**Kick-off memo: compact prefabricated box substation, 33/0.4 kV**

Network companies and factory sites want a complete outdoor substation that arrives on one lorry and needs only its cables connected. It holds the transformer, the 33 kV switchgear and the 400 V distribution. We plan 200 a year, at a middle price.

**Electrical duty**
- 630 kVA, 50 Hz, full load in air from -20 to 35 °C.
- It sits in a 33 kV ring carrying up to 500 A. Both ring cables are three single cores of 240 mm² with EN 50181 type C plugs.
- 36 kV class, 170 kV impulse, network fault 20 kA for 3 s.
- Four outgoing 400 V feeders of at least 200 A each.
- A 500 kW load at power factor 0.85 must be brought to 0.90 or better.

**Transport and site**
- At most 6.5 m long, 2.55 m wide (road limit), 2.9 m high and 8 t with oil, set down in one crane lift.
- The customer builds the foundation to our drawing. It may include pits.
- Snow 2 kPa; IP33.
- No oil may reach the ground.

**People**
- Nobody may reach 33 kV parts, or open a cable compartment, while they are live.
- Gas from an internal arc must not blow towards the operator.
- No manual operation above 300 N.

**Service**
- One maintenance visit a year.
- After an overload or a downstream fault, supply must be restored without spare parts.
- The transformer must be exchangeable on site by crane.

**Who makes it**
We build transformers and switchgear, with our own sheet-metal, machining and winding shops. The volume won't pay for large press tools; small dies and moulds are possible. Site crews only connect cables, so everything else is fitted and tested here.

The designer's answer:

## What the ratings demand

630 kVA is 630,000 / (√3 × 33,000) = 11 A on one side and 909 A on the other. With 6.5% impedance, a 400 V fault is 909 / 0.065 = 14 kA. Bare 33 kV metal needs 320 mm of air at this impulse level. These figures settle most of the layout.

## Fitting a substation on a lorry

1. **Steel house.** A 100 mm concrete shell of this size has about 44 m² of wall, floor and roof, without its doorways. At 240 kg/m² that is 10.6 t before any equipment, over the 8 t limit. I use a welded ring of 160 x 63 x 8 channel with eight cross channels and a 4 mm floor. Posts, headers and walls are folded from 2 mm galvanised sheet.

2. **Three rooms in a row: transformer, low voltage, high voltage.** The 909 A path is short and the 11 A path is long. With the high-voltage room in the middle, four 80 x 8 copper bars would each grow by 1.7 m, about 39 kg of copper. Instead, three screened 50 mm² cables cross the middle room in a floor duct.

3. **Gas-insulated ring main unit.** Air-insulated panels with phases side by side need 4 x 320 = 1,280 mm each, so 3,840 mm for three. With the other two rooms (3,585 mm) that makes 7.4 m, over the limit. A sealed stainless tank of SF6 at 0.4 bar gauge takes all three ways in 1,360 mm, with poles 140 mm apart.

4. **Lifting pins placed round the weight.** The transformer is nearly half the mass, so the centre of mass lies about 1.9 m from the left end. The four pull-out pins stand at 195 and 3,910 mm. A left pin carries about 17 kN. With the sling hard against the head, 120 mm out, a 48 mm pin sees 2.04 kN m / 10,860 mm³ = 188 MPa, in S355. Lifting gear must bear twice its load unbent; that is 376 MPa, past yield, so the pins need quenched and tempered 42CrMo4, and collars fixed without welding. The crane needs a spreader that shares the load over all four.

## Switching 33 kV by hand

5. **Vacuum breaker for the transformer, not fuses.** Fuses would be simpler, but a blown one needs a spare. The breaker has an 18 mm stroke plus 4 mm of contact wipe. A hand-charged spring closes it. A self-powered relay trips it, so protection needs no auxiliary supply.

6. **Snap drives on the two ring switches.** A switch moved at the hand's speed would draw out its arc. Here the lever winds a spring over dead centre: 37 mm of stretch at 1.2 to 2.3 kN stores 64 J, which throws the blades. A second shaft does the earthing, and a selector frees only one shaft at a time.

7. **A chain of locks.**
   - The transformer switch can't move until the breaker is open.
   - Each cable cover is held by a flag until its switch is at earth.
   - The transformer gate has one key, trapped in the ring main unit until the transformer switch is locked at earth.
   - Opening the gate also trips the 33 kV breaker, and the 400 V main breaker against a back-feed.

8. **Arc gas goes down.** The tank's bursting disc opens into a 200 mm pipe that stands over a hole in the floor. The ring cable rooms have flaps in their backs, which lead under the tank to the cable pit. The transformer way's cable room has no such path: it is open at the back, into the high-voltage room. It must be shut off from that room, also round its three link cables, and get its own opening to the pit.

## Transformer, oil and heat

9. **Sealed oil transformer.** The core has about 300 cm² of steel, so 11 V a turn gives 11 / (4.44 x 50 x 0.030) = 1.65 T. That sets 21 turns of 480 x 0.8 foil and, at the middle tap, 3,000 turns of 1.8 mm wire. A conservator would need a breather to look after. Instead the tank is sealed, and its 1.5 mm fins flex as the oil swells.

10. **Fins and two fans.** 80 fins x 2 sides x 0.25 x 0.90 m = 36 m² for 7.2 kW, or 200 W/m². Louvres let air in. Two 1,700 m³/h fans push it into the roof space, and it leaves under the eaves. At free delivery the air warms by 6 to 7 K.

11. **Tray plus pit.** The tray holds 243 litres against 820 of oil, so it drains through a 100 mm pipe to a foundation pit that must hold the whole filling.

## The 400 V side

12. **Copper and correction.** Bars of 80 x 8 carry 909 A at 1.4 A/mm², and 20 x 6 taps carry 250 A at 2.1. Three capacitors rated 50 kvar at 440 V give 41 kvar each at 400 V.

13. **Roof that comes off.** Twelve M8 bolts hold it, reached through the front doorways and from outside under the rear eave. The transformer's rear skid slides under a claw, so only two front bolts hold it down.

## How the pieces are made

- **House sheet:** laser and press brake. A turret punch forms the louvres one by one, which avoids large press tools.
- **Base, rails, roof angles and purlins:** sawn sections, welded and painted.
- **Gas tank:** 304 sheet, laser cut and welded. The back goes on last, so the switches are built in the open tank.
- **Cone bushings:** epoxy gelled round copper stems. Twelve a unit, 2,400 a year, pay for moulds.
- **Terminal flags:** forged copper with 3° draft, 800 a year; contact face and thread are machined.
- **Feed and switchboard bars:** copper, sawn or bent, then drilled. Joints stay free of paint.
- **Core, coils, fins:** sheared strip, wound foil and wire, and walls corrugated from coil.
- **Shafts, latches, cams:** turned or laser cut; latch hooks are hardened.
- **Bought:** vacuum bottles, 400 V breakers, tee plugs, arresters, relay, meters, capacitors, tap switch, fans, locks and hinges.

## Order of assembly

1. Weld base, frame, walls, tray and gate posts; coat.
2. Hang core and coils under the lid, lower them into the tank and fill with oil.
3. Build the ring main unit, weld its back on, test for leaks and fill with gas.
4. Build the switchboard.
5. Crane in all three and bolt them down.
6. Fit feed bars, 33 kV link and earths; close duct and covers.
7. Hang gate and doors, bolt on the roof, finish the wiring and test.

## Check against the brief

| Target | Verdict |
| --- | --- |
| 6.5 x 2.55 x 2.9 m | Met: 5.50 x 2.40 x 2.595 m |
| 8 t, one lift | Weight met by estimate: 6.5 t. The lift is missed until the pins are of the stronger steel, and their sleeves and the side channels must still be checked at twice the load |
| Full load, -20 to 35 °C | To be tested with the splash plates and the eaves' mesh fitted, as both hold back cooling air. Fin stress is estimated at 210 MPa in S235, a thin margin, so the fins' fatigue from daily swings in temperature must be worked out before release |
| Ring 500 A | 2.4 A/mm² at the blades' bolt holes; heat run to be tested |
| 170 kV impulse | To be tested |
| 20 kA for 3 s | Missed in the earth leads of the tank and the ring main unit: 150 mm² lasts (143 x 150 / 20,000)² = 1.15 s, so each needs a second such lead beside it, and the pair lasts 4.6 s. The 50 mm² transformer link misses it too, at 0.13 s. So do the 16 mm² earth leads of the cable screens and 33 kV arresters, at (143 x 16 / 20,000)² = 0.013 s; leads and screens must be sized to bear the earth fault until it is cleared. The earth leads of neutral and switchboard see only the 14 kA of a 400 V fault, which they bear for (143 x 150 / 14,000)² = 2.3 s, so the relay is set to trip after 1 s from 60 A up: such a fault draws 14,000 x 400 / 33,000 = 170 A at 33 kV, or 170 / √3 = 98 A if it is from one phase to neutral, and still 98 / (1.1 x 1.05²) = 81 A with a tenth more impedance and the tap switch at +5%. The ring's main circuit is to be tested |
| Type C plugs, 240 mm² | Met: three M16 type C cones on each ring way, and cleats for 48 mm cables |
| Four feeders, 200 A | Met by rating: 250 A; a heat run must confirm 200 A each in the closed switchboard |
| Power factor 0.90 | Met: 310 - 124 = 186 kvar, so 0.94 |
| Snow 2 kPa | Met in the trusses: an estimated 185 MPa under 2.5 kPa, where S235 yields at 235. Not shown for the door headers: one truss stands near the middle of the 2 m LV doorway, so header and lintel must be worked out |
| IP33 | Missed at the eaves: 8 mm slots where 2.5 mm is allowed. They need mesh. Spray on louvres and doors is to be tested |
| Oil | Met for leaks that fall into the tray, given the full-size pit; a sideways jet could clear its 120 mm edge, so the tank needs splash plates that drain into the tray, and its cooling must be worked out again with them |
| No access to live parts | Met for opening a cable compartment or the gate. With a ring way's cover off, its earth can still be opened, so a padlock, which the model leaves out, comes with each ring way; it goes through that shaft's tongue before the cover comes off. Strength to be tested |
| Arc gas | Missed in the transformer way: its cable room has no duct to the pit. The rest is to be tested |
| 300 N | To be tested, as the margin is thin: charging takes 120 N m / 0.45 m = 267 N, and the transformer switch an estimated 130 N m / 0.45 m = 289 N |
| One visit a year | To be proven from gas leak rate and fan life; oil and gas are sealed |
| Restore without spares | Met: the breakers reset, and the feeders' break 36 kA against a fault of 14 kA |
| Transformer exchange | Met, but the four feed bars cross above the lid and must come out first |
| 200 a year, middle price | Not costed: parts and assembly hours must be priced before release |

Weak spots still open:

- The snap drives reach their stops with an estimated 28 to 35 J left, which will hammer out the ring flag's seat on its hub. They need a damper and a test of 2,000 operations before series release.
- The 50 mm² link stands 20 kA for only 0.13 s, so the relay is set to trip without delay from 400 A up, which no 400 V fault draws. Relay and breaker must still be shown to clear faster than that.
- The breaker's opening springs assume bellows data that the bottle maker must confirm.
- Contact braces and breaker eccentrics are held by glue. The bonds must pass heat and 20 kA tests, or get pins.
- Some M5 earth and lock screws hold in only 2 mm of tapped sheet. They need press nuts, as a stripped thread could leave a door unearthed or a lock loose.
- The base has no anchor holes, and the foundation drawing, with its oil and cable pits, is still to be made.
- About one roof in a hundred will need a bolt hole eased.
- Large sheet edges are dressed by hand, coping the cross channels is slow, and some 1,500 pieces make assembly long.

To the buyer: the model that follows doesn't yet have the stronger lifting pins, the anchor holes, the transformer way's arc path, the second earth leads, the splash plates, the press nuts, the eaves' mesh, the drives' damper or the heavier screen and arrester leads. We won't release it until all nine are in, the lifting sleeves, side channels, door headers and fins are checked, the price is worked out and the tests named above are passed.

design.py (build123d, millimetres) builds the pieces and their assembly, and ends with product, the parts list, where each made piece names the folder of its shop programs. Its other words: bodies: what moves as one, the first standing still; joins: how the copies of a body hold; joints: a tree, each at 0 in the pose drawn; stops: copies that meet at the end of a range; loops: pins that close a linkage; followers: pushed along until they touch; springs: their two ends; order: each copy with the way it comes from, and how far; show: about six seconds of the product at work; yearly: how many are made in a year; spec: the ratings, loads, sizes and flows of such a product; drives: what moves each axis; tools: tool points with their payload; harnesses: wires and cables with their ends, holds and runs, cut to length; fills: oil, gas, sand, potting or vacuum in a vessel, not drawn. Part 1 of 12:

FILE: design.py
"""Prefabricated box substation, 630 kVA, 33/0.4 kV: transformer room, LV room and HV room under one roof."""
from collections import defaultdict
from functools import cache
from math import asin, atan2, cos, degrees, hypot, radians, sin, sqrt, tan

from build123d import *


# ---- Standard fasteners
FLATS = {5: 8, 6: 10, 8: 13, 10: 16, 12: 18, 16: 24, 30: 46}
HEAD_H = {5: 3.5, 6: 4, 8: 5.3, 10: 6.4, 12: 7.5, 16: 10}
NUT_H = {5: 4.7, 6: 5.2, 8: 6.8, 10: 8.4, 12: 10.8, 16: 14.8}
PITCH = {4: 0.7, 5: 0.8, 6: 1, 8: 1.25, 10: 1.5, 12: 1.75, 16: 2, 25: 1.5}
CLEAR = {4: 4.5, 5: 5.5, 6: 6.6, 8: 9, 10: 11, 12: 13.5, 16: 17.5}
FLANGE_D = {6: 14.2, 8: 18}
TAPPING_D, PILOT_D = 4.8, 3.8  # the tapping screws, and their holes in sheet
PAN_HEAD = {4: (8, 3.1), TAPPING_D: (9.1, 4), 5: (9.5, 3.7), 6: (12, 4.6)}

# ---- House. The origin is the front left corner of the base, on the ground
LENGTH, DEPTH, EAVE_Z, SHEET, BEND_R = 5300, 2200, 2410, 2, 3
RELIEF = SHEET + BEND_R + 1  # from a folded corner to the flat beyond its bend
BASE_H, BASE_W, BASE_T = 160, 63, 8
CROSS_X, COPE_L, COPE_H = (310, 910, 1445, 2130, 2880, 3555, 4110, 5120), BASE_W + 1, BASE_T + 1
LIFT_X, LIFT_HEAD_D, LIFT_HEAD_T, LIFT_DISH = (195, 3910), 76, 12, 8
LIFT_D, LIFT_TRAVEL, SLEEVE_D, SLEEVE_BORE, SLEEVE_L, COLLAR_T, COLLAR_SEAT = 48, 120, 60, 50, 200, 10, 36
LUG_Y, LUG_Z, LUG_L, LUG_H, BASE_BOLT = 90, 85, 48, 45, (100, 55)
FLOOR_T, FLOOR_INSET = 4, 52
FLOOR_Z = BASE_H + FLOOR_T
WALL = 50  # depth of posts, headers and panels
HEADER_H, CORNER_DEEP, WALL_SEAM_Y = 70, 125, 860
HEADER_Z = EAVE_Z - HEADER_H
WALL_H = HEADER_Z - BASE_H
WALL_Z = BASE_H + WALL_H / 2
LEAF_W = {"transformer": 680, "LV": 1020, "HV": 800}
DOOR_MARGIN, DOOR_GAP = 80, 70
DOOR_LAP, RAIL_H, POST_LIP = 30, 40, 15
ROOM_X = {"transformer": DOOR_MARGIN + LEAF_W["transformer"], "LV": DOOR_MARGIN + 2 * LEAF_W["transformer"] + DOOR_GAP + LEAF_W["LV"], "HV": LENGTH - DOOR_MARGIN - LEAF_W["HV"]}
POST_X = (ROOM_X["LV"] - LEAF_W["LV"] - DOOR_GAP / 2, ROOM_X["LV"] + LEAF_W["LV"] + DOOR_GAP / 2)
ROOM_ENDS = {"transformer": (0, POST_X[0]), "LV": POST_X, "HV": (POST_X[1], LENGTH)}
CORNER_W, POST_W = DOOR_MARGIN + DOOR_LAP, DOOR_GAP + 2 * DOOR_LAP
END_PANELS = {"Narrow wall panel": (CORNER_DEEP, WALL_SEAM_Y), "Wide wall panel": (WALL_SEAM_Y, DEPTH - CORNER_DEEP)}
BOLT_LINE, ROOF_BOLT_PITCH = 28, 1280  # the roof's bolts, from the outer face and in each room
ROOF_SLOT, CLEAT_HOLE = 5, 10  # slots in the headers and ISO 273 coarse holes in the cleat take up what roof and house differ in length
ROOF_CLEAT, ROOF_CLEAT_T, CLEAT_LINE, ROOF_LIFT = 30, 3, 14, (30, -11)
GLAND_PLATES = {"LV": (480, 130, [(ROOM_X["LV"], 250)]), "HV": (340, 130, [(ROOM_X["HV"], 360), (ROOM_X["HV"] + 440, 360)])}  # openings in the floor
GLAND_RIM = 22

# ---- Roof
OVERHANG, FASCIA_H, RIDGE_H = 100, 58, 160
SEAM_X, CAP_W, CAP_H = (1315, 2690, 3980), 30, 25
HALF_ROOF = DEPTH / 2 + OVERHANG
ROOF_SLOPE = degrees(atan2(RIDGE_H - FASCIA_H, HALF_ROOF))
ROOF_EDGES = (SHEET - OVERHANG, *SEAM_X, LENGTH + OVERHANG - SHEET)
SOFFIT_W, GABLE_SOFFIT, EAVE_OUT, VENT_L, VENT_W, VENT_PITCH = 74, 97, 25, 100, 8, 125
EAVE_H, EAVE_T, PURLIN_W, PURLIN_H, PURLIN_T, PURLIN_Y = 30, 5, 40, 20, 1.5, (200, 620, 1040)
TRUSS_T, TRUSS_FLANGE = 3, 50
CEILING_T, CEILING_L = 1.5, (LENGTH - 2 * WALL) / 4
CEILING_Z = EAVE_Z + EAVE_T - CEILING_T
FAN_PITCH, FAN_SIZE, FAN_BORE, FAN_H, FAN_BOLTS = 900, 370, 310, 85, 320

# ---- Doors
LEAF_H, LEAF_Z, LEAF_PROUD, LEAF_DEEP, MEETING_GAP, DOOR_SWING = 2160, 1245, 20, 18, 4, 90
LEAF_IN = SHEET - LEAF_PROUD  # y of a leaf's inner face
LOUVRE_L, LOUVRE_W, LOUVRE_H = 68, 20, 8
LOUVRE_COLUMNS, LOUVRE_ROWS, COLUMN_PITCH, ROW_PITCH, FIELD_PITCH = 4, 13, 88, 31, 1260
MESH_W, MESH_H, MESH_T = 370, 1690, 1
HINGE_Z, HINGE_L, HINGE_D, HINGE_OUT, HINGE_Y = (375, 1500, 2115), 66, 15, 9, -18
EYE_L, EYE_STUD_Y = 22, -8
PINTLE_D, PINTLE_L = 8, 24  # of the inner doors' hinges
LOCK_X, LOCK_Z, LOCK_W, LOCK_H = 104, 1270, 87, 185
FLAP_W, FLAP_L, FLAP_Z, FLAP_Y, FLAP_AJAR, FLAP_SWING = 73, 136, 72, -27, 10, 100
CUP_W, CUP_H, LOCK_STUDS, KEY_Z, SPINDLE_SQUARE = 70, 150, 168, -56, 8
CAM_Y, CAM_T, CAM_THROW, CAM_REACH, CAM_RAMP = 2.2, 8, 30, 92, 12
ROD_W, ROD_T, ROD_BITE, GUIDE_Z = 16, 4, 18, 980
ROD_Y = CAM_Y + CAM_T + 0.2
OPENING_H = WALL_H - 2 * RAIL_H
SEAL_W, SEAL_INSET, SEAL_SQUEEZE = 12, 11, 1.8
STRIP_LAP, STIFFENER_L, STIFFENER_H, STIFFENER_X = 30, 2000, 16, 75
STAY_X, STAY_Y, STAY_L, STAY_T, STAY_POST_H, TRACK_Y, STAY_CATCH = 150, 25, 300, 4, 10, 8, 6  # from the hinge
BRAID_FRAME, BRAID_Z = (150, 32), 940  # the earth braid's screws in lintel and stiffener
SHOULDER_D, SHOULDER_L = 8, 4.5
SIGN_SIDE, SIGN_Z, PLATE_W, PLATE_H, SIGN_T = 284, 1235, 194, 100, 1
WINDOW_W, WINDOW_H, WINDOW_Z, WINDOW_STUDS = 198, 156, 1500, (160, 120)

# ---- Transformer, 630 kVA, Dyn11, 11 V a turn at 1.65 T. Its origin is the middle of the tank's floor, inside
TRANSFORMER_X = 640
TRAY_W, TRAY_L, TRAY_H, TRAY_T, OIL_DRAIN, OIL_DRAIN_Y = 1100, 1900, 120, 3, (100, 108), -800
BED_W, BED_L, BED_T, SKID_PITCH, SKID_L, SKID_H, SKID_W, SKID_T = 80, 960, 20, 820, 900, 100, 60, 6
TANK_W, TANK_L, TANK_FLOOR_T, BAND_H, BAND_T, RIM_W, RIM_T = 580, 1360, 6, 155, 4, 60, 10
# The fins take up the oil's swelling, 3 litres a kPa. The tank is sealed at 25 C and oil is drawn off until they stand flat, with -5 kPa under the lid:
# from -25 to 80 C (8%) they flex by -31 and +34 litres, at 210 MPa with the oil's head. They would bulge for good at 39 kPa, and see 24 as the valve opens.
FIN_WALL_H, FIN_T, FIN_GAP, FIN_DEPTH, FIN_PITCH, FIN_RIM, LONG_FINS, SHORT_FINS = 930, 1.5, 6, 250, 45, 15, 29, 11
BELT_W, BELT_T, CLAW_T, CLAW_LAP, CLAW_PLAY, LID_BEAM_Y, LID_BEAM_T, LID_BEAM_H = 80, 10, 15, 25, 1, 300, 12, 70
GASKET_T, GASKET_GAP, LID_T = 5, 4, 8
TANK_Z = FLOOR_Z + TRAY_T + BED_T + SKID_H + TANK_FLOOR_T
TANK_H = 2 * BAND_H + FIN_WALL_H + RIM_T
LID_TOP = TANK_H + GASKET_GAP + LID_T
RIM_BOLT_OUT, LONG_RIM_BOLTS, SHORT_RIM_BOLTS = 37, (11, 143.4), (3, 163.5)
PACKETS = ((200, 64), (180, 108), (150, 146), (110, 178), (60, 200))  # strip width, and the stack's depth over it
LIMB_PITCH, YOKE_PITCH, CORE_Z = 430, 760, 516
FOOT_GAP, FOOT_PIN_D, FOOT_PIN_X, CORE_HANGER = 6, 20, 178, (50, 15)  # core and coils hang from the lid, clear of the floor
CLAMP_L, CLAMP_PAD_T, CLAMP_BOLT_Y, TIE_X, TIE_L, FOOT_H, FOOT_NOTCH = 1240, 3, 575, 140, 990, 50, 130
CORE_BOTTOM = CORE_Z - (YOKE_PITCH + PACKETS[0][0]) / 2
CLAMP_X = PACKETS[-1][1] / 2 + CLAMP_PAD_T
FORMER_D, LV_COIL_D, BARRIER_D, HV_COIL_D = (212, 218), (218, 266), (286, 294), (322, 402)
LV_COIL_H, HV_COIL_H, RING_TOP, PRESS_BAR_T = 480, 440, 280, 20  # 21 turns of foil 480 x 0.8; 3000 turns of wire 1.8, tapped 2 x 2.5% each way
LEAD_W, LEAD_T, TAIL_TOP, FOIL_BUILD = 50, 8, 400, 20  # 22 layers of foil and their 0.1 film lie between the two tails
TAIL_X = (-113.2, -113.2 - LEAD_T - FOIL_BUILD)
COIL_BULGE = 15  # the coils are oval by so much toward the tails, outside the core's windows: the ducts and the 28 to the HV coil are kept there
TAIL_NOTCH, OIL_HOLE, DUCT_STRIPS, DUCT_STRIP_W = LEAD_W + 20, 24, 12, 14
LV_BUSHING_X, LV_BUSHING_PITCH, LV_HOLE_D, STEM_D, TANG_T, TANG_DROP = -215, 150, 56, 30, 16, 78  # EN 50386, 1 kV 1250 A
PORCELAIN_H, UNDER_PORCELAIN_H, FLAG_Z, FLAG_HALF, PALM_T, PALM_Z = 78, 30, 112, 28, 12, 108
STEM_THREAD, TANG_L, FLAG_BODY_H, FORGE_DRAFT, STEM_CAP = (88, 160), 50, 48, 3, (70, 6)
HV_BUSHING_X, CONE_PITCH, CONE_PLATE_T, CONE_HOLE_D, CONE_BOLT_R = 190, 125, 20, 66, 48
FLANGE_T, CONE_FOOT, CONE_L, CONE_TAIL, CONE_STEM_D = 14, 44, 90, 160, 25  # EN 50181 outer cone C
TEE_Z, TEE_L, TEE_BORE_L, TEE_BACK, HV_CABLE_D, HV_ARRESTER_Z, HV_ARRESTER_L = 150, 260, 85, 230, 36, 277, 400
LEAD_RAIL_X, LEAD_OFFSETS, LEAD_HOLE, CORE_EARTH_Y, STEM_SEAL_D = 245, (-110, 0, 110), 20, 100, 58
SCREEN_R, SCREEN_T, SCREEN_H, SCREEN_WRAP, SPADE_W, SPADE_R, SPADE_Y = 26, 0.8, 60, 320, 6.3, 68, -5
TAP_Y, TAP_STEP, SOCKET_D, SOCKET_H, SOCKET_HOLE, DRAIN_Z = -520, 30, 50, 25, 26, 45
PORT_RECESS = (37.4, 2.4)  # for an O-ring 30 x 3 under each fitting's hexagon: squeezed by a fifth, 80% full
LID_FITTINGS = {"Oil gauge": (-200, -590), "Relief valve": (170, 570), "Thermometer": (170, -610)}

# ---- LV switchboard of three bays: incomer, feeders, capacitors. Its origin is its front left corner, on the floor
BAY, BOARD_D, BOARD_H, BOARD_FLANGE, BOARD_Y, BOARD_RAIL_H, BACK_T = 630, 600, 2000, 60, 130, 100, 1.5
BOARD_W = 3 * BAY + BOARD_FLANGE
BOARD_X = ROOM_X["LV"] - BOARD_W / 2
BAY_MIDDLE = (BAY + BOARD_FLANGE) / 2
BAY_DOOR_X, BAY_DOOR_W, BAY_DOOR_H, INNER_HINGES = 40, 605, 1830, 1400
LATCH_IN, LATCH_SCREWS, TONGUE_Y, METER_CASE = 50, 44, 14, 91.4
BAR_W, BAR_T, BAR_SLOT, BAR_R, FEED_PITCH, FEED_Y, FEED_TURN_X, FEED_TURN_PITCH = 80, 8, 8.4, 10, 100, 360, 630, 55
FEED_Z = TANK_Z + LID_TOP + FLAG_Z + PALM_Z - FLOOR_Z
NOTCH_W, NOTCH_DROP, COMB_W, COMB_H, COMB_T, COMB_RELIEF, COMB_SCREW_Z, SPACER_X = 380, 80, 440, 110, 10, 7, (-60, 200), 1000
TRUNK_W, TRUNK_H, TRUNK_LIP, TRUNK_GAP = 390, 180, 24, 4  # round the feed bars, from the partition to the switchboard
MAIN_Y, MAIN_Z, MAIN_PITCH, SUPPORT_W, SUPPORT_T, BAR_POCKET = 450, 402.5, 185, 100, 20, 14
ACB_W, ACB_H, ACB_Z, ACB_POLE, ACB_PAD_T, ACB_FACE, NEUTRAL_X = 330, 400, 860, 100, 15, (260, 280), 220
ACB_Y, ACB_FOOT_T, SHROUD_W, SHROUD_Z, SHROUD_T = 10, 14, 560, (830, 1890), 5
PLATE_Y, PLATE_HIGH, PLATE_Z = 200, 760, (440, 680, 680)
MCCB_W, MCCB_H, MCCB_D, MCCB_POLE, MCCB_Z, MCCB_PITCH, MCCB_PAD, MCCB_TERMINALS, MCCB_FIXINGS = 105, 165, 68, 35, 950, 135, 24, 144, 100
MCCB_NOSE, GUARD_W, GUARD_Z, SINGLE_GUARD_Z, GUARD_SCREWS = 60, 550, (-150, 220), (-100, 160), 90
TAP_W, TAP_T, TAP_BAR_Y, CT_X = 20, 6, 370, 130
TAP_COMB_Y, TAP_COMB_Z, CABLE_RAIL_Z = (365, 395), (600, 800, 1030), 200
STEP_PITCH, CONTACTOR_Z, CAPACITOR_Y, CAPACITOR_Z, CAPACITOR_D, CAPACITOR_H = 170, 690, 115, 110, 136, 300
MODULE, MODULE_H, COMB_X, COMB_PINS, COMB_PIN_Y = 17.8, 88, -48, 12, -36
DIN_L, DIN_H, CONTROL_Z, TAKE_OFF_X, CONTROL_HOLE, BACK_NOTCH_X = 360, 7.5, 560, 155, (-190, 690), -160
FUSE_D, FUSE_L, TRIP_FUSE_Z, ARRESTER_EARTH_Z = 32, 70, 1395, 410
EARTH_Y, EARTH_Z, EARTH_X, EARTH_W, EARTH_T, EARTH_POST = 820, 70, (1630, 3430), 30, 10, (50, 10)
GATE_Y, GATE_W, GATE_H, GATE_Z, GATE_POST_H = 100, 1215, 1700, 950, 2240
GATE_SPAN = GATE_W + BAY - BAY_DOOR_W  # from one post's left flange to the other's
GATE_X = ROOM_X["transformer"] - (GATE_SPAN + BOARD_FLANGE) / 2

# ---- Ring main unit, 36 kV 630 A: transformer breaker on the left, two ring switches. Its origin is the middle of its front, on the floor
RMU_Y, WAY, RMU_D, RMU_H, RMU_FLANGE = 150, 440, 920, 1950, 40
RMU_W = 3 * WAY + RMU_FLANGE
GAS_Y, GAS_Z, GAS_TOP, GAS_T, GAS_FRONT_T, GAS_FLOOR_T = 380, 480, 1824, 4, 6, 8
GAS_D = RMU_D - GAS_Y
GAS_INSIDE = GAS_D - GAS_FRONT_T - GAS_T
GAS_MIDDLE = GAS_Y + GAS_FRONT_T + GAS_INSIDE / 2
RIB_W, RIB_H, RIB_L, RIB_Z, RIB_PITCH = 100, 90, 1340, 1205, 270  # 75 MPa in the warm tank, 250 MPa as the disc bursts
TANK_POST_W, TANK_POST_D, FRAME_BOLT_Z, HANGER_W, HANGER_H = 20, 80, (760, 1690), 30, 40
DISC_D, VENT_D = 150, 200
RMU_EARTH_Z, RMU_EARTH_OUT, CLAMP_RAIL, CLAMP_RAIL_Z, RING_CABLE_D, RING_CLEAT_H = 500, 75, (10, 60), 200, 48, 75
CONE_Z, SWITCH_Z, BREAKER_Z, BUS_Z, GAUGE_AT = 620, 960, 1748, 1470, (0, 1450)
POLE_PITCH, HV_BAR_W, HV_BAR_T, FOOT_OFF = 140, 40, 10, 35
BLADE_L, BLADE_W, BLADE_T, BLADE_BOLT, BLADE_LAP, SWITCH_STEP = 170, 30, 5, 90, 35, 45
LEAD_IN, LEAD_IN_ANGLE, BLADE_GAP = 1.5, 15, 9.4
BRACE_W, BRACE_T, BRACE_X, BRACE_PLAY, BRACE_RELIEF = 70, 20, -52, 0.6, 9  # the notches take the thickest stock copper; filled epoxy takes up the play
SHIELD_D, SHIELD_H, SHIELD_R, SHIELD_BORE, SHIELD_GAP = 44, 34, 18, 17, 2
CHUTE_L, CHUTE_H, CHUTE_CHEEK, CHUTE_SLOT, CHUTE_KEY, CHUTE_BARB = 35, 70, 9, (23, 42), 4, 0.5
SHAFT_SQUARE, SQUARE_R, SPINDLE_D, BOSS_L, HUB_D, HUB_PIN_Y, CROSS_PIN_D = 28, 5, 25, 50, 40, -95, 8
STAR_Y, STAR_T, STAR_R, STAR_ROOT, STOP_R, STOP_D, NOSE_D, DETENT_SEAT, DETENT_L = -65, 10, 75, 58, 48, 12, 24, 125, 80
BOTTLE_Z, BOTTLE_D, BOTTLE_H, POLE_PLATE_T, PUSH_Z, PUSH_L, WIPE_L = 1205, 75, 225, 40, 1485, 120, 39
LEDGE_W, LEDGE_T, GUIDE_HOLE, GUIDE_FLOAT = 60, 8, 18, 4
STROKE, WIPE, ECCENTRIC_D, RACE_D, TYRE_D, CROSSBAR_T, OPENING_L = 18, 4, 100, 125, 140, 12, 70
BREAKER_SQUARE, SQUARE_END_D, BUSH_D, BUSH_L, JOURNAL_PLAY, SEAL_LAND, REAR_HOLE, CUP_FLANGE, OVERTRAVEL = 40, 34, 30, 20, 0.1, 25.4, 88, (100, 6), 6
THROW = STROKE + WIPE
MECHANISM_T, CRANK_R, CRANK_ANGLE, PULL_ANGLE, HOOK_PIN_D, HOOK_PIN_L, HOOK_EYE_D, TRIP_SPRING_L = 8, 58, 220, 105, 16, 33, 26, 315
HOOK_OUT = HOOK_PIN_L - 5  # from the root of a pin to the middle of its spring
LATCH_PIVOT, LATCH_BITE, LATCH_W, LATCH_ARM, LATCH_SPRING_L, JOURNAL_D, TRIP_STROKE, TRIP_COIL_X = (73, 75), 6, 20, 120, 35, 16, 13, 110
TRIP_ROLLER_D, TRIP_BITE, TRIP_OUT, TRIP_LIFT, HANDLE_L = 16, 3, 12, 9.5, 100
CLOSING_Y, PILLAR_D, PILLARS = -200, 24, [(-152, 75), (112, 125), (-152, 305)]
CHARGE_PITCH, CHARGE_ANGLE, CHARGE_TURN, CHARGE_D, SHOULDER_R = 150, 110, 190, 35, 0.8
CHARGE_JOURNAL_D = CHARGE_D - 0.01  # h5, for the rollers of the backstop
ROLLER_D, ROLLER_R, ROLLER_LAG, CLOSING_CAM_R, CLOSING_HOOK, RELEASE_TURN = 22, 110, 8, 124, 95, 6.5
SPRING_CRANK_R, CRANK_T, CLOSING_SPRING_L, CLUTCH, CHARGE_BUSH, HUB_BUSH = 55, 20, 465, (42, 30), (44, 20), (46, 20)
DAMPER_D, DAMPER_Z, DAMPER_STROKE, DAMPER_L, STRIKER_W = 25, -70, 25, 110, 24
HUB_PROUD, HUB_FLATS, TONGUE_D, TONGUE_T, TONGUE_PROUD, PADLOCK_D = 6, 32, 25, 12, 36, 8
LEVER_W, LEVER_T, LEVER_EYE_D, LEVER_L, LEVER_CRANK, LEVER_PLAY, LEVER_AT, HOLDER_X = 35, 10, 50, 520, 60, 90, (110, 1100), 28
TOGGLE_PITCH, TOGGLE_ANGLE, TOGGLE_TURN, TOGGLE_R, TOGGLE_ROOT, TOGGLE_NOTCH, DOG_R = 120, 40, 160, 66, 32, 118, 5
TOGGLE_PIN_R, DEAD_CENTRE, TOGGLE_SPRING_L, TOGGLE_SHAFT_D, YOKE_R, YOKE_W, PILLAR_ANGLE = 52, -13, 249.5, 30, 75, 20, -47
TOGGLE_HOOK = 29  # from the crank to the middle of its spring
FRAME_W, FRAME_T, FRAME_Z, FRAME_FRONT = 340, 6, (-75, 160), -341
SELECTOR_W, SELECTOR_H, SELECTOR_T, SELECTOR_TAB, SELECTOR_TRAVEL = 370, 50, 8, 24, 20
PAWL_PIVOT, PAWL_W, PAWL_T, PAWL_TOOTH_Z, PAWL_SWING, FLAG_LUG = (14, 200), 25, 4, 32, 2.4, (15, 25)
SELECTOR_FOOT_Z, PAWL_BACKING = -18, (42, 60, -110)  # from the switch's shaft; the backing's depth, height and level
PAWL_RIVET_D, PAWL_RIVET_HEAD = 6, (9, 1.5)
STEM_TOP, GUIDED_D, INTERLOCK_PLAY, INTERLOCK_GUIDE_Z = 160, 12, 2, 110
BLOCKER_W, BLOCKER_T, BLOCKER_GAP, CLOSING_TAIL = 16, 12, 0.5, 20
FLAG_Y, FLAG_T, FLAG_SCREW_Y, MARK_R, SECTOR_R, SECTOR_START = 4, 3, 20, 55, 190, -100
EARTH_LOCK_R, EARTH_LOCK_ANGLE, LOCK_BOLT_D, LOCK_THROW, LOCK_FLANGE_T = 62, 225, 10, 12, 6
RING_CT_D, RING_CT_H, RING_CT_BORE, RING_CT_LUG, SHELF_LIP = 120, 50, 86, 6, 25
RMU_TIE_Y, RMU_TIE_Z, WAY_EARTH, HOOD_TIE = (55, 200), range(550, 1751, 240), (300, 430), (-540, 150)
RMU_LOW_TIES = [(820, 390), (520, 390), (220, 390)]
COVER_SPLITS = (1, 765, 1800, RMU_H)
COVER_T, COVER_LIFT, COVER_HOOK_H, COVER_HOOK_Z, COVER_TAB = 3, 9, 30, range(60, 641, 145), (40, 24)
WAY_ROOF_Z, ARC_FLAP, ARC_OUTLET, ARC_OUTLET_Y = 695, (360, 150), (360, 130), (460, 840)
# Wire, outside diameter, active coils, free and fitted length
COILED = {
    "Blade spring": (2.2, 15, 3.5, 21, 16),  # 165 N: the three poles drag with 20 to 30 N m. A fault current draws the twin blades together
    "Contact spring": (6, 32, 3.5, 49, WIPE_L),  # 1.3 kN as the contacts touch, 2.1 kN after the wipe
    "Opening spring": (4.5, 32, 11, 119, OPENING_L),  # 900 N closed, 490 N open: the two hold the poles open against the gas on their bellows
    "Closing spring": (9, 54, 40, 425, CLOSING_SPRING_L),  # pulls 0.7 kN, charged 2.7 kN: 190 J. 151 are out at closed, where the other springs, less the bellows' pull, have taken 89 and friction 20 to 40
    "Detent spring": (3.5, 24, 12, 100, DETENT_L),  # 290 N
    "Toggle spring": (8.5, 56, 16, 212, TOGGLE_SPRING_L),  # pulls 1.2 kN, 2.3 kN at dead centre: 64 J, and 42 to 70 N m while the blades draw out
    "Trip spring": (6, 42, 26, 220, TRIP_SPRING_L),  # pulls 1 kN, or 53 N m on the closed breaker
    "Latch spring": (1.2, 16, 6, 48, LATCH_SPRING_L),  # 14 N
}

# ---- Cable duct, earth bar, lamps, heater and thermostat
DUCT_Y, DUCT_W, DUCT_H, DUCT_LIP = 1400, 400, 110, 30
CLEAT_H, CLEAT_X, RISER_CLEAT_Z, GROMMET_HOLE, GROMMET_BORE, GLAND_T = 40, (1600, 2220, 2840, 3460), 1400, 60, 50, 2
TEE_CLEAT_Z, FLOOR_CLEAT_Y, BEND_CLEAT_AT, CLEAT_BRACKET_T, CLEAT_BOLT_L = 315, 950, (1255, 580), 4, 100  # the HV cables are cleated every 0.6 to 1 m against the 3.5 kN/m of a fault
LAMP_Z, FITTING_SCREWS = 2230, 150
LAMP_AT, AISLE_LAMP_AT, HV_LAMP_AT, LAMP_HOLE, THERMOSTAT_AT, HEATER_AT = (1230, LAMP_Z), (900, LAMP_Z), (480, LAMP_Z), (690, LAMP_Z), (900, 2150), (480, 600)
PLATE_TIE_Z, WALL_TIE_Z, HEATER_TIE_Y, BAR_TIE_X = (400, 150), range(500, 2001, 300), 330, range(2110, 3300, 230)
TRIP_HOLE, TRIP_TIES = (90, 1400), [(24, 600), (24, 850), (90, 1100)]  # in the switchboard's left panel
LOOM_HOLE, LOOM_TIES, RAIL_TIE_X = (50, 1945), [(27, 700), (27, 900), (90, 1150), (90, 1450), (90, 1750)], (-110, 70)  # in its dividers and rails
DOOR_TIES = [(-240, 380), (-170, 170), (60, 170)]  # in the door that carries the meters
INTERTRIP_X, SUPPLY_TIE_Z = -240, (230, 420, 590)  # on the control plate
EARTH_STUD, INNER_BRAID, BOARD_EARTH = (50, -620), (26, -770), (500, 70)  # from an inner door's hinged edge and middle, on its upright, on the left panel
CEILING_TIES = ([(330, -450), (570, -330)], [(330, 450), (570, 100)])  # from the middle of the fans' ceiling

RING_T, LUG_T, LUG_PALM = 1, 2, 15  # under a screw's head: a ring terminal, a cable lug and the reach of its palm
# Cut lengths between the holds of each harness
HV_CUT = [(128, 768, turn, 621, 621, 621, 605, 935, 610) for turn in (610, 810, 1015)]
EARTH_CUT = (695, 335, 830, 670)
LEAD_CUT = {
    "Core earth": [100],
    "Earth braid of the capacitor door": [305],
    "Earth braid of the gate": [220],
    "Transformer screen earths": [210, 260, 75, 75],
    "Switchgear screen earths": [210, 80, 75, 75],
    **{f"Indicator leads {k}": [205, 205, 51, 192, 285, 80, 80, 170] for k in (1, 2, 3)},
    "Sensor lead": [415, 350],
    "Trip coil lead": [370, 295, 245],
    "HV arrester earths": [210, 395, 75, 75],
    "Control supply": [295, 200, 180, 140, 170, 230, 220, 170],
    "Arrester earth": [82],
    "Fan supply": [120, 1215, 110, 635],
    "Transformer lamp lead": [215],
    "Fan lead 1": [155, 285, 345],
    "Fan lead 2": [155, 475, 460],
    "Lamp supply": [120, 1005, 470, 190],
    "HV lamp lead": [295],
    "Heater lead": [280, 200],
    "Trip supply": [125, 140, 530],
    "Gate switch lead": [645],
    "Intertrip lead": [420, 270, 310, 1035, 1005, 265, 740],
    "Contactor leads 1": [190],
    "Capacitor leads 1": [215],
    "Contactor leads 2": [175],
    "Capacitor leads 2": [200],
    "Contactor leads 3": [170],
    "Capacitor leads 3": [195],
    "Capacitor feed": [660, 250, 200, 200],
    "Meter loom": [190, 285, 41, 141, 170, 310, 475, 500, 30, 30, 195, 160, 100, 100, 155, 530, 270, 162, 41, 275, 215, 95, 95, 655, 270, 275],
}


# ======== Materials and the list of pieces
S235, S355, GALV, INOX = "mild steel S235", "structural steel S355", "galvanised steel DX51D", "stainless steel 304"
COPPER, ALU, EPOXY, GPO = "copper ETP", "aluminium 5052-H32", "cast epoxy", "GPO-3 laminate"
GREY, BLACK, LIGHT, TANK_GREY, ZINC = "#5f6a73 paint", "#161616 paint", "#c9ccc8 paint", "#8d9a98 paint", "zinc steel"
RESIN, BOARD = "#8f3420 plastic", "#b98d55 plastic"
PIECES = {}


def piece_name(function):
    words = [w.upper() if w in ("lv", "hv", "rmu", "din", "l1", "l2", "l3", "n") else w for w in function.__name__.split("_")[1:]]
    name = " ".join(words)
    return name[0].upper() + name[1:]


def made(material, finish, **more):
    def listed(function):
        PIECES[piece_name(function)] = {"folder": function.__name__[5:], "material": material, "finish": finish, **more}
        return cache(function)
    return listed


def bought(name, material, finish, grams, *threads, **more):
    def listed(function):
        PIECES[piece_name(function)] = {"bought": name, "material": material, "finish": finish, "grams": grams, **({"threads": list(threads)} if threads else {}), **more}
        return cache(function)
    return listed


def thread(d, start, run, male=False, pitch=None):
    return {"male": male, "d": d, "pitch": pitch or PITCH[d], "from": list(start), "to": list(Vector(start) + run)}


# ======== Features
X, Y, Z = Vector(1, 0, 0), Vector(0, 1, 0), Vector(0, 0, 1)
CUT, BOTH = Mode.SUBTRACT, (-1, 1)


def across(axis, at):
    """The sketch plane square to an axis. Its coordinates are y, z across X; x, z across Y; x, y across Z."""
    return Plane.YZ.offset(at) if axis == X else Plane.XZ.offset(-at) if axis == Y else Plane.XY.offset(at)


def prism(sketch, axis, start, end, mode=Mode.ADD):
    extrude(across(axis, start) * sketch, end - start, dir=axis, mode=mode)


def block(xs, ys, zs, mode=Mode.ADD):
    with Locations((min(xs), min(ys), min(zs))):
        Box(*(abs(b - a) for a, b in (xs, ys, zs)), align=Align.MIN, mode=mode)


def span(size, middle=0):
    return middle - size / 2, middle + size / 2


def row(count, pitch, middle=0):
    return [middle + (k - (count - 1) / 2) * pitch for k in range(count)]


def grid(us, vs):
    return [(u, v) for u in us for v in vs]


def polar(radius, angle):
    return radius * cos(radians(angle)), radius * sin(radians(angle))


def circles(d, places=((0, 0),)):
    with BuildSketch() as sketch:
        with Locations(*places):
            Circle(d / 2)
    return sketch.sketch


def rectangles(w, h, places=((0, 0),), r=0):
    with BuildSketch() as sketch:
        with Locations(*places):
            RectangleRounded(w, h, r) if r else Rectangle(w, h)
    return sketch.sketch


def slots(length, w, places=((0, 0),), angle=0):
    with BuildSketch() as sketch:
        with Locations(*places):
            SlotCenterToCenter(length, w, rotation=angle)
    return sketch.sketch


def outline(points, r=0):
    with BuildSketch() as sketch:
        Polygon(*points)
        if r:
            fillet(sketch.vertices(), r)
    return sketch.sketch


def hexagon(flats):
    with BuildSketch() as sketch:
        RegularPolygon(flats / 2, 6, major_radius=False)
    return sketch.sketch


def folded(points, t, r=BEND_R):
    """The section of a strip, t thick, along its middle line, bent with the inner radius r."""
    points = [Vector(p) for p in points]
    ways = [(b - a).normalized() for a, b in zip(points, points[1:])]
    radius = r + t / 2
    with BuildSketch() as sketch:
        with BuildLine():
            for side in span(t):
                here = points[0] + Z.cross(ways[0]) * side
                for corner, a, b in zip(points[1:], ways, ways[1:]):
                    back = radius * tan(radians(a.get_angle(b)) / 2)
                    start, end = corner - a * back + Z.cross(a) * side, corner + b * back + Z.cross(b) * side
                    Line(here, start)
                    TangentArc(start, end, tangent=a)
                    here = end
                Line(here, points[-1] + Z.cross(ways[-1]) * side)
            for tip, way in ((points[0], ways[0]), (points[-1], ways[-1])):
                Line(*(tip + Z.cross(way) * side for side in span(t)))
        make_face()
    return sketch.sketch


def channel(h, w, wall):
    """A channel's section: its back on the second axis, centred, its flanges along the first."""
    return outline([(0, -h / 2), (w, -h / 2), (w, wall - h / 2), (wall, wall - h / 2), (wall, h / 2 - wall), (w, h / 2 - wall), (w, h / 2), (0, h / 2)])


def angle(w, h, wall):
    return outline([(0, 0), (w, 0), (w, wall), (wall, wall), (wall, h), (0, h)])


def rod(d, axis, start, end, places=((0, 0),)):
    prism(circles(d, places), axis, start, end)


def holes(d, axis, places=((0, 0),), start=-6000, end=6000):
    prism(circles(d, places), axis, start, end, CUT)


def windows(w, h, axis, places=((0, 0),), r=0, start=-6000, end=6000):
    prism(rectangles(w, h, places, r), axis, start, end, CUT)


def tie_bridges(axis, places):
    """Two slots for a cable tie at each place."""
    windows(3, 8, axis, [(u, v) for middle, v in places for u in span(9, middle)])


def turned(profile, mode=Mode.ADD):
    """Radius and height, revolved about Z."""
    revolve(Plane.XZ * outline(profile), Axis.Z, mode=mode)


def pan(w, h, depth, t, face=0):
    """An upright sheet, centred, with its face at y = face and four flanges folded toward +y; the corners are relieved."""
    for size, length, axis in ((w, h, Z), (h, w, X)):
        edge = (size - t) / 2
        path = [(-edge, face + depth), (-edge, face + t / 2), (edge, face + t / 2), (edge, face + depth)]
        prism(folded(path if axis == Z else [p[::-1] for p in path], t), axis, *span(length - 2 * RELIEF))


# ======== Standard parts
def hex_body(d, height):
    prism(hexagon(FLATS[d]), Z, 0, height)
    flat, corner, edge = FLATS[d] / 2, FLATS[d] * 0.6, FLATS[d] * 0.08
    turned([(0, 0), (flat, 0), (corner, edge), (corner, height - edge), (flat, height), (0, height)], Mode.INTERSECT)


@cache
def make_bolt(d, length):
    with BuildPart() as part:
        hex_body(d, HEAD_H[d])
        rod(d, Z, -length, 0)
    return part.part


def flange_bolt(d, length):
    """DIN 6921, where a head bears on resin or plastic."""
    turned([(0, 0), (FLANGE_D[d] / 2, 0), (FLANGE_D[d] / 2, 1.2), (FLATS[d] / 2, 2.6), (0, 2.6)])
    with Locations((0, 0, 2.6)):
        add(make_bolt(d, length + 2.6))


@cache
def make_screw(d, length):
    across_head, high = PAN_HEAD[d]
    with BuildPart() as part:
        rod(across_head, Z, 0, high)
        fillet(part.edges().sort_by(Axis.Z)[-1], high / 2)
        for w, h in ((d, 1), (1, d)):
            windows(w, h, Z, start=high / 2, end=high)
        rod(d, Z, -length, 0)
    return part.part


@cache
def make_tapping_screw(length):
    with BuildPart() as part:
        add(make_screw(TAPPING_D, length))
        turned([(0.5, -length), (TAPPING_D / 2, -length), (TAPPING_D / 2, 0.8 * TAPPING_D - length)], CUT)
    return part.part


@cache
def make_nut(d):
    with BuildPart() as part:
        hex_body(d, NUT_H[d])
        holes(d, Z)
    return part.part


@cache
def make_lock_nut(d):
    top = NUT_H[d] + 0.3 * d
    with BuildPart() as part:
        add(make_nut(d))
        turned([(d / 2, NUT_H[d]), (0.47 * FLATS[d], NUT_H[d]), (0.4 * FLATS[d], top), (d / 2, top)])
    return part.part


# ======== Base
ROOF_BOLT_X = {room: row(2, ROOF_BOLT_PITCH, x) for room, x in ROOM_X.items()}


@made(S235, BLACK)
def make_side_channel():
    with BuildPart() as part:
        prism(channel(BASE_H, BASE_W, BASE_T), X, BASE_W, LENGTH - BASE_W)
        holes(SLEEVE_D + 0.1, Y, grid(LIFT_X, [0]))
        holes(12, Y, [(BASE_BOLT[0], BASE_BOLT[1] - BASE_H / 2)])  # earthing bolt
    return part.part


@made(S235, BLACK)
def make_end_channel():
    with BuildPart() as part:
        prism(channel(BASE_H, BASE_W, BASE_T), Y, 0, DEPTH)
    return part.part


@made(S235, BLACK)
def make_channel_cap():
    with BuildPart() as part:
        block((BASE_T, BASE_W), (0, BASE_T), span(BASE_H - 2 * BASE_T))
    return part.part


@made(S235, BLACK)
def make_cross_channel():
    with BuildPart() as part:
        prism(channel(BASE_H, BASE_W, BASE_T), Y, BASE_T, DEPTH - BASE_T)
        windows(2 * COPE_L, 2 * COPE_H, X, grid((0, DEPTH), span(BASE_H)))  # coped round the flanges
    return part.part


@made(S355, BLACK)
def make_lifting_sleeve():
    with BuildPart() as part:
        rod(SLEEVE_D, Z, 0, SLEEVE_L)
        chamfer(part.edges().sort_by(Axis.Z)[0], 3)  # takes the weld, dressed flush under the pin's head
        holes(SLEEVE_BORE, Z)
    return part.part


@made(S235, BLACK)
def make_sleeve_web():
    with BuildPart() as part:
        block(span(120), span(BASE_H - 2 * BASE_T), (0, BASE_T))
        holes(SLEEVE_D + 0.1, Z)
    return part.part


@made(S355, BLACK)
def make_lifting_pin():
    head, r, end = LIFT_HEAD_D / 2, LIFT_D / 2, SLEEVE_L + LIFT_TRAVEL
    with BuildPart() as part:
        turned([(0, LIFT_DISH - LIFT_HEAD_T), (13, LIFT_DISH - LIFT_HEAD_T), (17, -LIFT_HEAD_T), (head - 2, -LIFT_HEAD_T), (head, 2 - LIFT_HEAD_T), (head, 0), (r, 0), (r, end), (0, end)])
        rod(COLLAR_SEAT, Z, end, end + COLLAR_T + 6)
    return part.part


@made(S235, BLACK)
def make_lifting_collar():
    with BuildPart() as part:
        rod(SLEEVE_D + 4, Z, 0, COLLAR_T)
        holes(COLLAR_SEAT + 0.2, Z)
    return part.part


@made(S235, BLACK)
def make_earth_lug():
    with BuildPart() as part:
        block((-LUG_L, 0), span(BASE_T), span(LUG_H))
        fillet(part.edges().filter_by(Axis.Y).group_by(Axis.X)[0], 4)
        holes(13, Y, [(20 - LUG_L, 0)])  # lug M12
    return part.part


def gland_screws(room, x=0, y=0):
    w, d, _ = GLAND_PLATES[room]
    return grid(span(w - 40, x), span(d + GLAND_RIM, y))


def floor_plate(room):
    left, right = ROOM_ENDS[room]
    block((max(left + SHEET / 2, FLOOR_INSET), min(right - SHEET / 2, LENGTH - FLOOR_INSET)), (FLOOR_INSET, DEPTH - FLOOR_INSET), (0, FLOOR_T))
    if room in GLAND_PLATES:
        w, d, places = GLAND_PLATES[room]
        windows(w, d, Z, places, 10)
        holes(6, Z, [p for place in places for p in gland_screws(room, *place)])


@made(S235, TANK_GREY)
def make_transformer_floor():
    with BuildPart() as part:
        floor_plate("transformer")
        holes(OIL_DRAIN[1] + 4, Z, [(TRANSFORMER_X, DEPTH / 2 + OIL_DRAIN_Y)])
    return part.part


@made(S235, TANK_GREY)
def make_lv_floor():
    with BuildPart() as part:
        floor_plate("LV")
        holes(8, Z, [(BOARD_X + web + x, BOARD_Y + y) for web in WEB_X for x, y in FOOT_POINTS] + CLEAT_BOLTS)
        holes(6, Z, DUCT_SCREWS)
        windows(EARTH_POST[0] + 12, EARTH_POST[1] + 12, Z, grid(EARTH_POST_X, [EARTH_Y + EARTH_POST[1] / 2]), 3)
    return part.part


@made(S235, TANK_GREY)
def make_hv_floor():
    with BuildPart() as part:
        floor_plate("HV")
        holes(8, Z, [(ROOM_X["HV"] + web + x, RMU_Y + y) for web in RMU_WEB_X[::3] for x, y in RMU_FEET])
        holes(8, Z, FLOOR_CLEAT_BOLTS)
        holes(VENT_D, Z, [(ROOM_X["HV"], RMU_Y + GAS_MIDDLE)])
        windows(*ARC_OUTLET, Z, [(ROOM_X["HV"] + x - 10, RMU_Y + y) for x, y in grid(WAY_X[1:], ARC_OUTLET_Y)], 10)
    return part.part


# ======== Posts, headers and walls
def corner_post(hand, hinged=True):
    m = SHEET / 2
    path = [(CORNER_W - POST_LIP, WALL - m), (CORNER_W - m, WALL - m), (CORNER_W - m, m), (m, m), (m, CORNER_DEEP - m), (WALL, CORNER_DEEP - m)]
    prism(folded([(hand * x, y) for x, y in path], SHEET), Z, *span(WALL_H))
    if hinged:
        holes(CLEAR[6], Y, [(hand * (DOOR_MARGIN - HINGE_OUT), z - WALL_Z) for z in HINGE_Z], end=SHEET)


@made(GALV, GREY)
def make_left_corner_post():
    with BuildPart() as part:
        corner_post(1)
    return part.part


@made(GALV, GREY)
def make_right_corner_post():
    with BuildPart() as part:
        corner_post(-1)
    return part.part


@made(GALV, GREY)
def make_blind_corner_post():
    with BuildPart() as part:
        corner_post(1, hinged=False)
    return part.part


def door_post(hinged_sides):
    m, edge = SHEET / 2, (POST_W - SHEET) / 2
    half = [(POST_W / 2 - POST_LIP, WALL - m), (edge, WALL - m), (edge, m)]
    prism(folded(half + [(-x, y) for x, y in reversed(half)], SHEET), Z, *span(WALL_H))
    holes(CLEAR[6], Y, [(side * (DOOR_GAP / 2 - HINGE_OUT), z - WALL_Z) for side in hinged_sides for z in HINGE_Z])


@made(GALV, GREY)
def make_door_post():
    with BuildPart() as part:
        door_post(BOTH)
    return part.part


@made(GALV, GREY)
def make_right_rear_post():
    with BuildPart() as part:
        door_post([1])
    return part.part


@made(GALV, GREY)
def make_left_rear_post():
    with BuildPart() as part:
        door_post([-1])
    return part.part


def u_section(web, flange):
    """A folded channel: its back on the second axis, centred."""
    edge = (web - SHEET) / 2
    return folded([(flange, -edge), (SHEET / 2, -edge), (SHEET / 2, edge), (flange, edge)], SHEET)


def header(room):
    left, right = ROOM_ENDS[room]
    prism(u_section(HEADER_H, WALL), X, max(left, SHEET), min(right, LENGTH - SHEET))
    prism(slots(ROOF_SLOT, CLEAR[8], grid(ROOF_BOLT_X[room], [BOLT_LINE])), Z, *span(HEADER_H), CUT)


@made(GALV, GREY)
def make_transformer_header():
    with BuildPart() as part:
        header("transformer")
    return part.part


@made(GALV, GREY)
def make_lv_header():
    with BuildPart() as part:
        header("LV")
    return part.part


@made(GALV, GREY)
def make_hv_header():
    with BuildPart() as part:
        header("HV")
    return part.part


@made(GALV, GREY)
def make_end_header():
    with BuildPart() as part:
        prism(u_section(HEADER_H, WALL), Y, WALL, DEPTH - WALL)
        block((0, SHEET), (0, DEPTH), span(HEADER_H - 2 * RELIEF))  # the web runs on and shuts the long headers' ends
    return part.part


def door_rail(room):
    """Sill or lintel, with a tab to each post and the slots that the lock rods enter."""
    m, end = SHEET / 2, LEAF_W[room] - DOOR_LAP
    prism(folded([(m, 0), (m, RAIL_H - m), (WALL - m, RAIL_H - m), (WALL - m, 0)], SHEET), X, *span(2 * (end - RELIEF)))
    for y in (m, WALL - m):
        block(span(2 * end), span(SHEET, y), (0, RAIL_H - RELIEF))
    prism(folded([(m - end, RAIL_H / 2), (m - end, RAIL_H - m), (end - m, RAIL_H - m), (end - m, RAIL_H / 2)], SHEET), Y, RELIEF, WALL - RELIEF)
    windows(ROD_W + 6, ROD_T + 0.6, Z, grid(span(2 * LOCK_X), [ROD_Y + ROD_T / 2]))
    holes(5, Z, grid(span(2 * (LEAF_W[room] - BRAID_FRAME[0])), [BRAID_FRAME[1]]))


@made(GALV, GREY)
def make_transformer_door_rail():
    with BuildPart() as part:
        door_rail("transformer")
    return part.part


@made(GALV, GREY)
def make_lv_door_rail():
    with BuildPart() as part:
        door_rail("LV")
    return part.part


@made(GALV, GREY)
def make_hv_door_rail():
    with BuildPart() as part:
        door_rail("HV")
    return part.part


@made(GALV, GREY)
def make_narrow_wall_panel():
    with BuildPart() as part:
        pan(WALL_SEAM_Y - CORNER_DEEP, WALL_H, WALL, SHEET)
    return part.part


@made(GALV, GREY)
def make_wide_wall_panel():
    with BuildPart() as part:
        pan(DEPTH - CORNER_DEEP - WALL_SEAM_Y, WALL_H, WALL, SHEET)
    return part.part

@made(GALV, GREY)
def make_rear_wall_panel():
    with BuildPart() as part:
        pan(LEAF_W["HV"] - DOOR_LAP, WALL_H, WALL, SHEET)
    return part.part


@made(GALV, GREY)
def make_louvred_wall_panel():
    with BuildPart() as part:
        pan(LEAF_W["transformer"] - DOOR_LAP, WALL_H, WALL, SHEET)
        louvres(0)
    return part.part


def partition(small_cables):
    block(span(SHEET), (SHEET, DEPTH - SHEET), (BASE_H, EAVE_Z))
    windows(2 * WALL + 2, 2 * HEADER_H + 2, X, grid((0, DEPTH), [EAVE_Z]))
    prism(slots(2 * CONE_PITCH, GROMMET_HOLE, [(DUCT_Y, CABLE_Z)]), X, *span(SHEET), CUT)  # no steel closes round one phase
    holes(GROMMET_HOLE, X, [(EARTH_Y, FLOOR_Z + EARTH_Z), small_cables])


@made(GALV, LIGHT)
def make_transformer_partition():
    with BuildPart() as part:
        partition(GATE_HOLE)
        feed_window(BOARD_Y + FEED_Y, FLOOR_Z + FEED_Z)
        fitting_holes(LAMP_AT, THERMOSTAT_AT)
        holes(CLEAR[8], X, RISER_CLEAT_BOLTS)
        tie_bridges(X, grid([THERMOSTAT_AT[0]], WALL_TIE_Z))
    return part.part


@made(GALV, LIGHT)
def make_hv_partition():
    with BuildPart() as part:
        partition(LAMP_HOLE)
        fitting_holes(HV_LAMP_AT, AISLE_LAMP_AT, HEATER_AT)
        tie_bridges(X, grid([AISLE_LAMP_AT[0]], WALL_TIE_Z) + grid([HEATER_TIE_Y], WALL_TIE_Z[1:]))
    return part.part


# ======== Roof. Its pieces have y = 0 under the ridge and z = 0 at the eaves
def roof_z(y, under=0):
    """The height of the roof's face, or of a face that lies so far under it."""
    return RIDGE_H - abs(y) * tan(radians(ROOF_SLOPE)) - under / cos(radians(ROOF_SLOPE))


def purlin_places():
    return [Pos(0, side * y, roof_z(y, SHEET)) * Rot(-side * ROOF_SLOPE, 0, 0) for side in BOTH for y in PURLIN_Y]


def roof_sheet(k):
    m, length = SHEET / 2, ROOF_EDGES[k + 1] - ROOF_EDGES[k]
    eave = [(HALF_ROOF - SOFFIT_W, m), (HALF_ROOF - m, m), (HALF_ROOF - m, roof_z(HALF_ROOF - m, m))]
    prism(folded([*eave, (0, roof_z(0, m)), *[(-y, z) for y, z in reversed(eave)]], SHEET), X, 0, length)
    lines = [side * y for side in BOTH for y in row(3, 2 * VENT_W, HALF_ROOF - 42)]
    windows(VENT_L, VENT_W, Z, grid(row(9, VENT_PITCH, length / 2), lines), start=0, end=SHEET)  # air leaves under the eaves


@made(GALV, GREY)
def make_first_roof_sheet():
    with BuildPart() as part:
        roof_sheet(0)
    return part.part


@made(GALV, GREY)
def make_second_roof_sheet():
    with BuildPart() as part:
        roof_sheet(1)
    return part.part


@made(GALV, GREY)
def make_third_roof_sheet():
    with BuildPart() as part:
        roof_sheet(2)
    return part.part


@made(GALV, GREY)
def make_fourth_roof_sheet():
    with BuildPart() as part:
        roof_sheet(3)
    return part.part


@made(GALV, GREY)
def make_gable():
    m, soffit = SHEET / 2, 2 * (HALF_ROOF - SOFFIT_W) - 2 * SHEET
    with BuildPart() as part:
        prism(outline([(-HALF_ROOF, 0), (HALF_ROOF, 0), (HALF_ROOF, FASCIA_H), (0, RIDGE_H), (-HALF_ROOF, FASCIA_H)], 2 * SHEET), X, 0, SHEET)
        windows(soffit + 2 * SHEET, 2 * RELIEF, X)  # bend reliefs
        prism(folded([(m, RELIEF), (m, m), (GABLE_SOFFIT, m)], SHEET), Y, *span(soffit))
    return part.part


@made(GALV, GREY)
def make_seam_cap():
    """In one piece from eave to eave: its flanges are notched, and its back is bent over the ridge."""
    edge, top, gap = (CAP_W - SHEET) / 2, CAP_H - SHEET / 2, 1
    with BuildPart(mode=Mode.PRIVATE) as slope:
        prism(folded([(-edge, 0), (-edge, top), (edge, top), (edge, 0)], SHEET), Y, gap, round(hypot(HALF_ROOF, RIDGE_H - FASCIA_H)))
    with BuildPart() as part:
        prism(folded([(y, roof_z(y, -top) - RIDGE_H) for y in row(3, CAP_W)], SHEET), X, *span(CAP_W - 2 * (SHEET + BEND_R)))
        with Locations(*[turn * Rot(-ROOF_SLOPE, 0, 0) for turn in (HOME, TURNED)]):
            add(slope.part)
    return part.part


def eave_angle(bolt_line):
    prism(Pos(-EAVE_OUT, 0) * angle(EAVE_OUT + WALL, EAVE_H, EAVE_T), X, 0, LENGTH)
    holes(8, Z, grid(sum(ROOF_BOLT_X.values(), []), [bolt_line]))
    holes(12, Z, grid((ROOF_LIFT[0], LENGTH - ROOF_LIFT[0]), ROOF_LIFT[1:]))  # the crane's brackets are bolted on here


@made(S235, GREY)
def make_front_eave_angle():
    with BuildPart() as part:
        eave_angle(BOLT_LINE)
    return part.part


@made(S235, GREY)
def make_rear_eave_angle():
    with BuildPart() as part:
        eave_angle(-CLEAT_LINE)
        mirror(about=Plane.XZ, mode=Mode.REPLACE)
    return part.part


@made(S235, GREY)
def make_roof_cleat():
    """Under the rear eave, where the roof's bolts are reached from outside."""
    with BuildPart() as part:
        prism(Rot(0, 0, -90) * angle(ROOF_CLEAT, ROOF_CLEAT, ROOF_CLEAT_T), X, 3 * ROOF_LIFT[0], LENGTH - 3 * ROOF_LIFT[0])
        holes(CLEAT_HOLE, Z, grid(sum(ROOF_BOLT_X.values(), []), [CLEAT_LINE]))
    return part.part


@made(S235, GREY)
def make_gable_angle():
    with BuildPart() as part:
        prism(angle(WALL, EAVE_H, EAVE_T), Y, *span(DEPTH - 2 * WALL))
    return part.part


@made(S235, GREY)
def make_roof_truss():
    """A Z with a whole web. The purlins lie on its top flange, and the air passes between them. 185 MPa at the ridge under 2.5 kPa of snow."""
    half, level, under = DEPTH / 2 - EAVE_T - 1, EAVE_T + TRUSS_T / 2, SHEET + PURLIN_H
    foot, edge = EAVE_T + 2 * RELIEF, under + RELIEF + 1
    with BuildPart() as part:
        prism(outline([(-half, foot), (half, foot), (half, roof_z(half, edge)), (0, roof_z(0, edge)), (-half, roof_z(half, edge))]), X, *span(TRUSS_T))
        prism(folded([(0, foot), (0, level), (TRUSS_FLANGE, level)], TRUSS_T), Y, -half, half)
        for side in BOTH:
            with BuildPart(mode=Mode.PRIVATE) as flange:
                prism(folded([(0, -3 * RELIEF), (0, -TRUSS_T / 2), (-TRUSS_FLANGE, -TRUSS_T / 2)], TRUSS_T), Y, *sorted((side * TRUSS_T, side * (half - 10))))
            add(Pos(0, 0, roof_z(0, under)) * Rot(-side * ROOF_SLOPE, 0, 0) * flange.part)
        prism(slots(40, 10, [(0, roof_z(0, edge) + 21)], 90), X, -2 * TRUSS_FLANGE, TRUSS_T, CUT)  # bend relief
    return part.part


@made(S235, GREY)
def make_purlin():
    with BuildPart() as part:
        prism(rectangles(PURLIN_W, PURLIN_H, [(0, -PURLIN_H / 2)], 2 * PURLIN_T), X, 0, LENGTH)
        windows(PURLIN_W - 2 * PURLIN_T, PURLIN_H - 2 * PURLIN_T, X, [(0, -PURLIN_H / 2)], PURLIN_T)
    return part.part


@made(GALV, LIGHT)
def make_ceiling():
    with BuildPart() as part:
        block(span(CEILING_L), span(DEPTH - 2 * WALL), (0, CEILING_T))
    return part.part
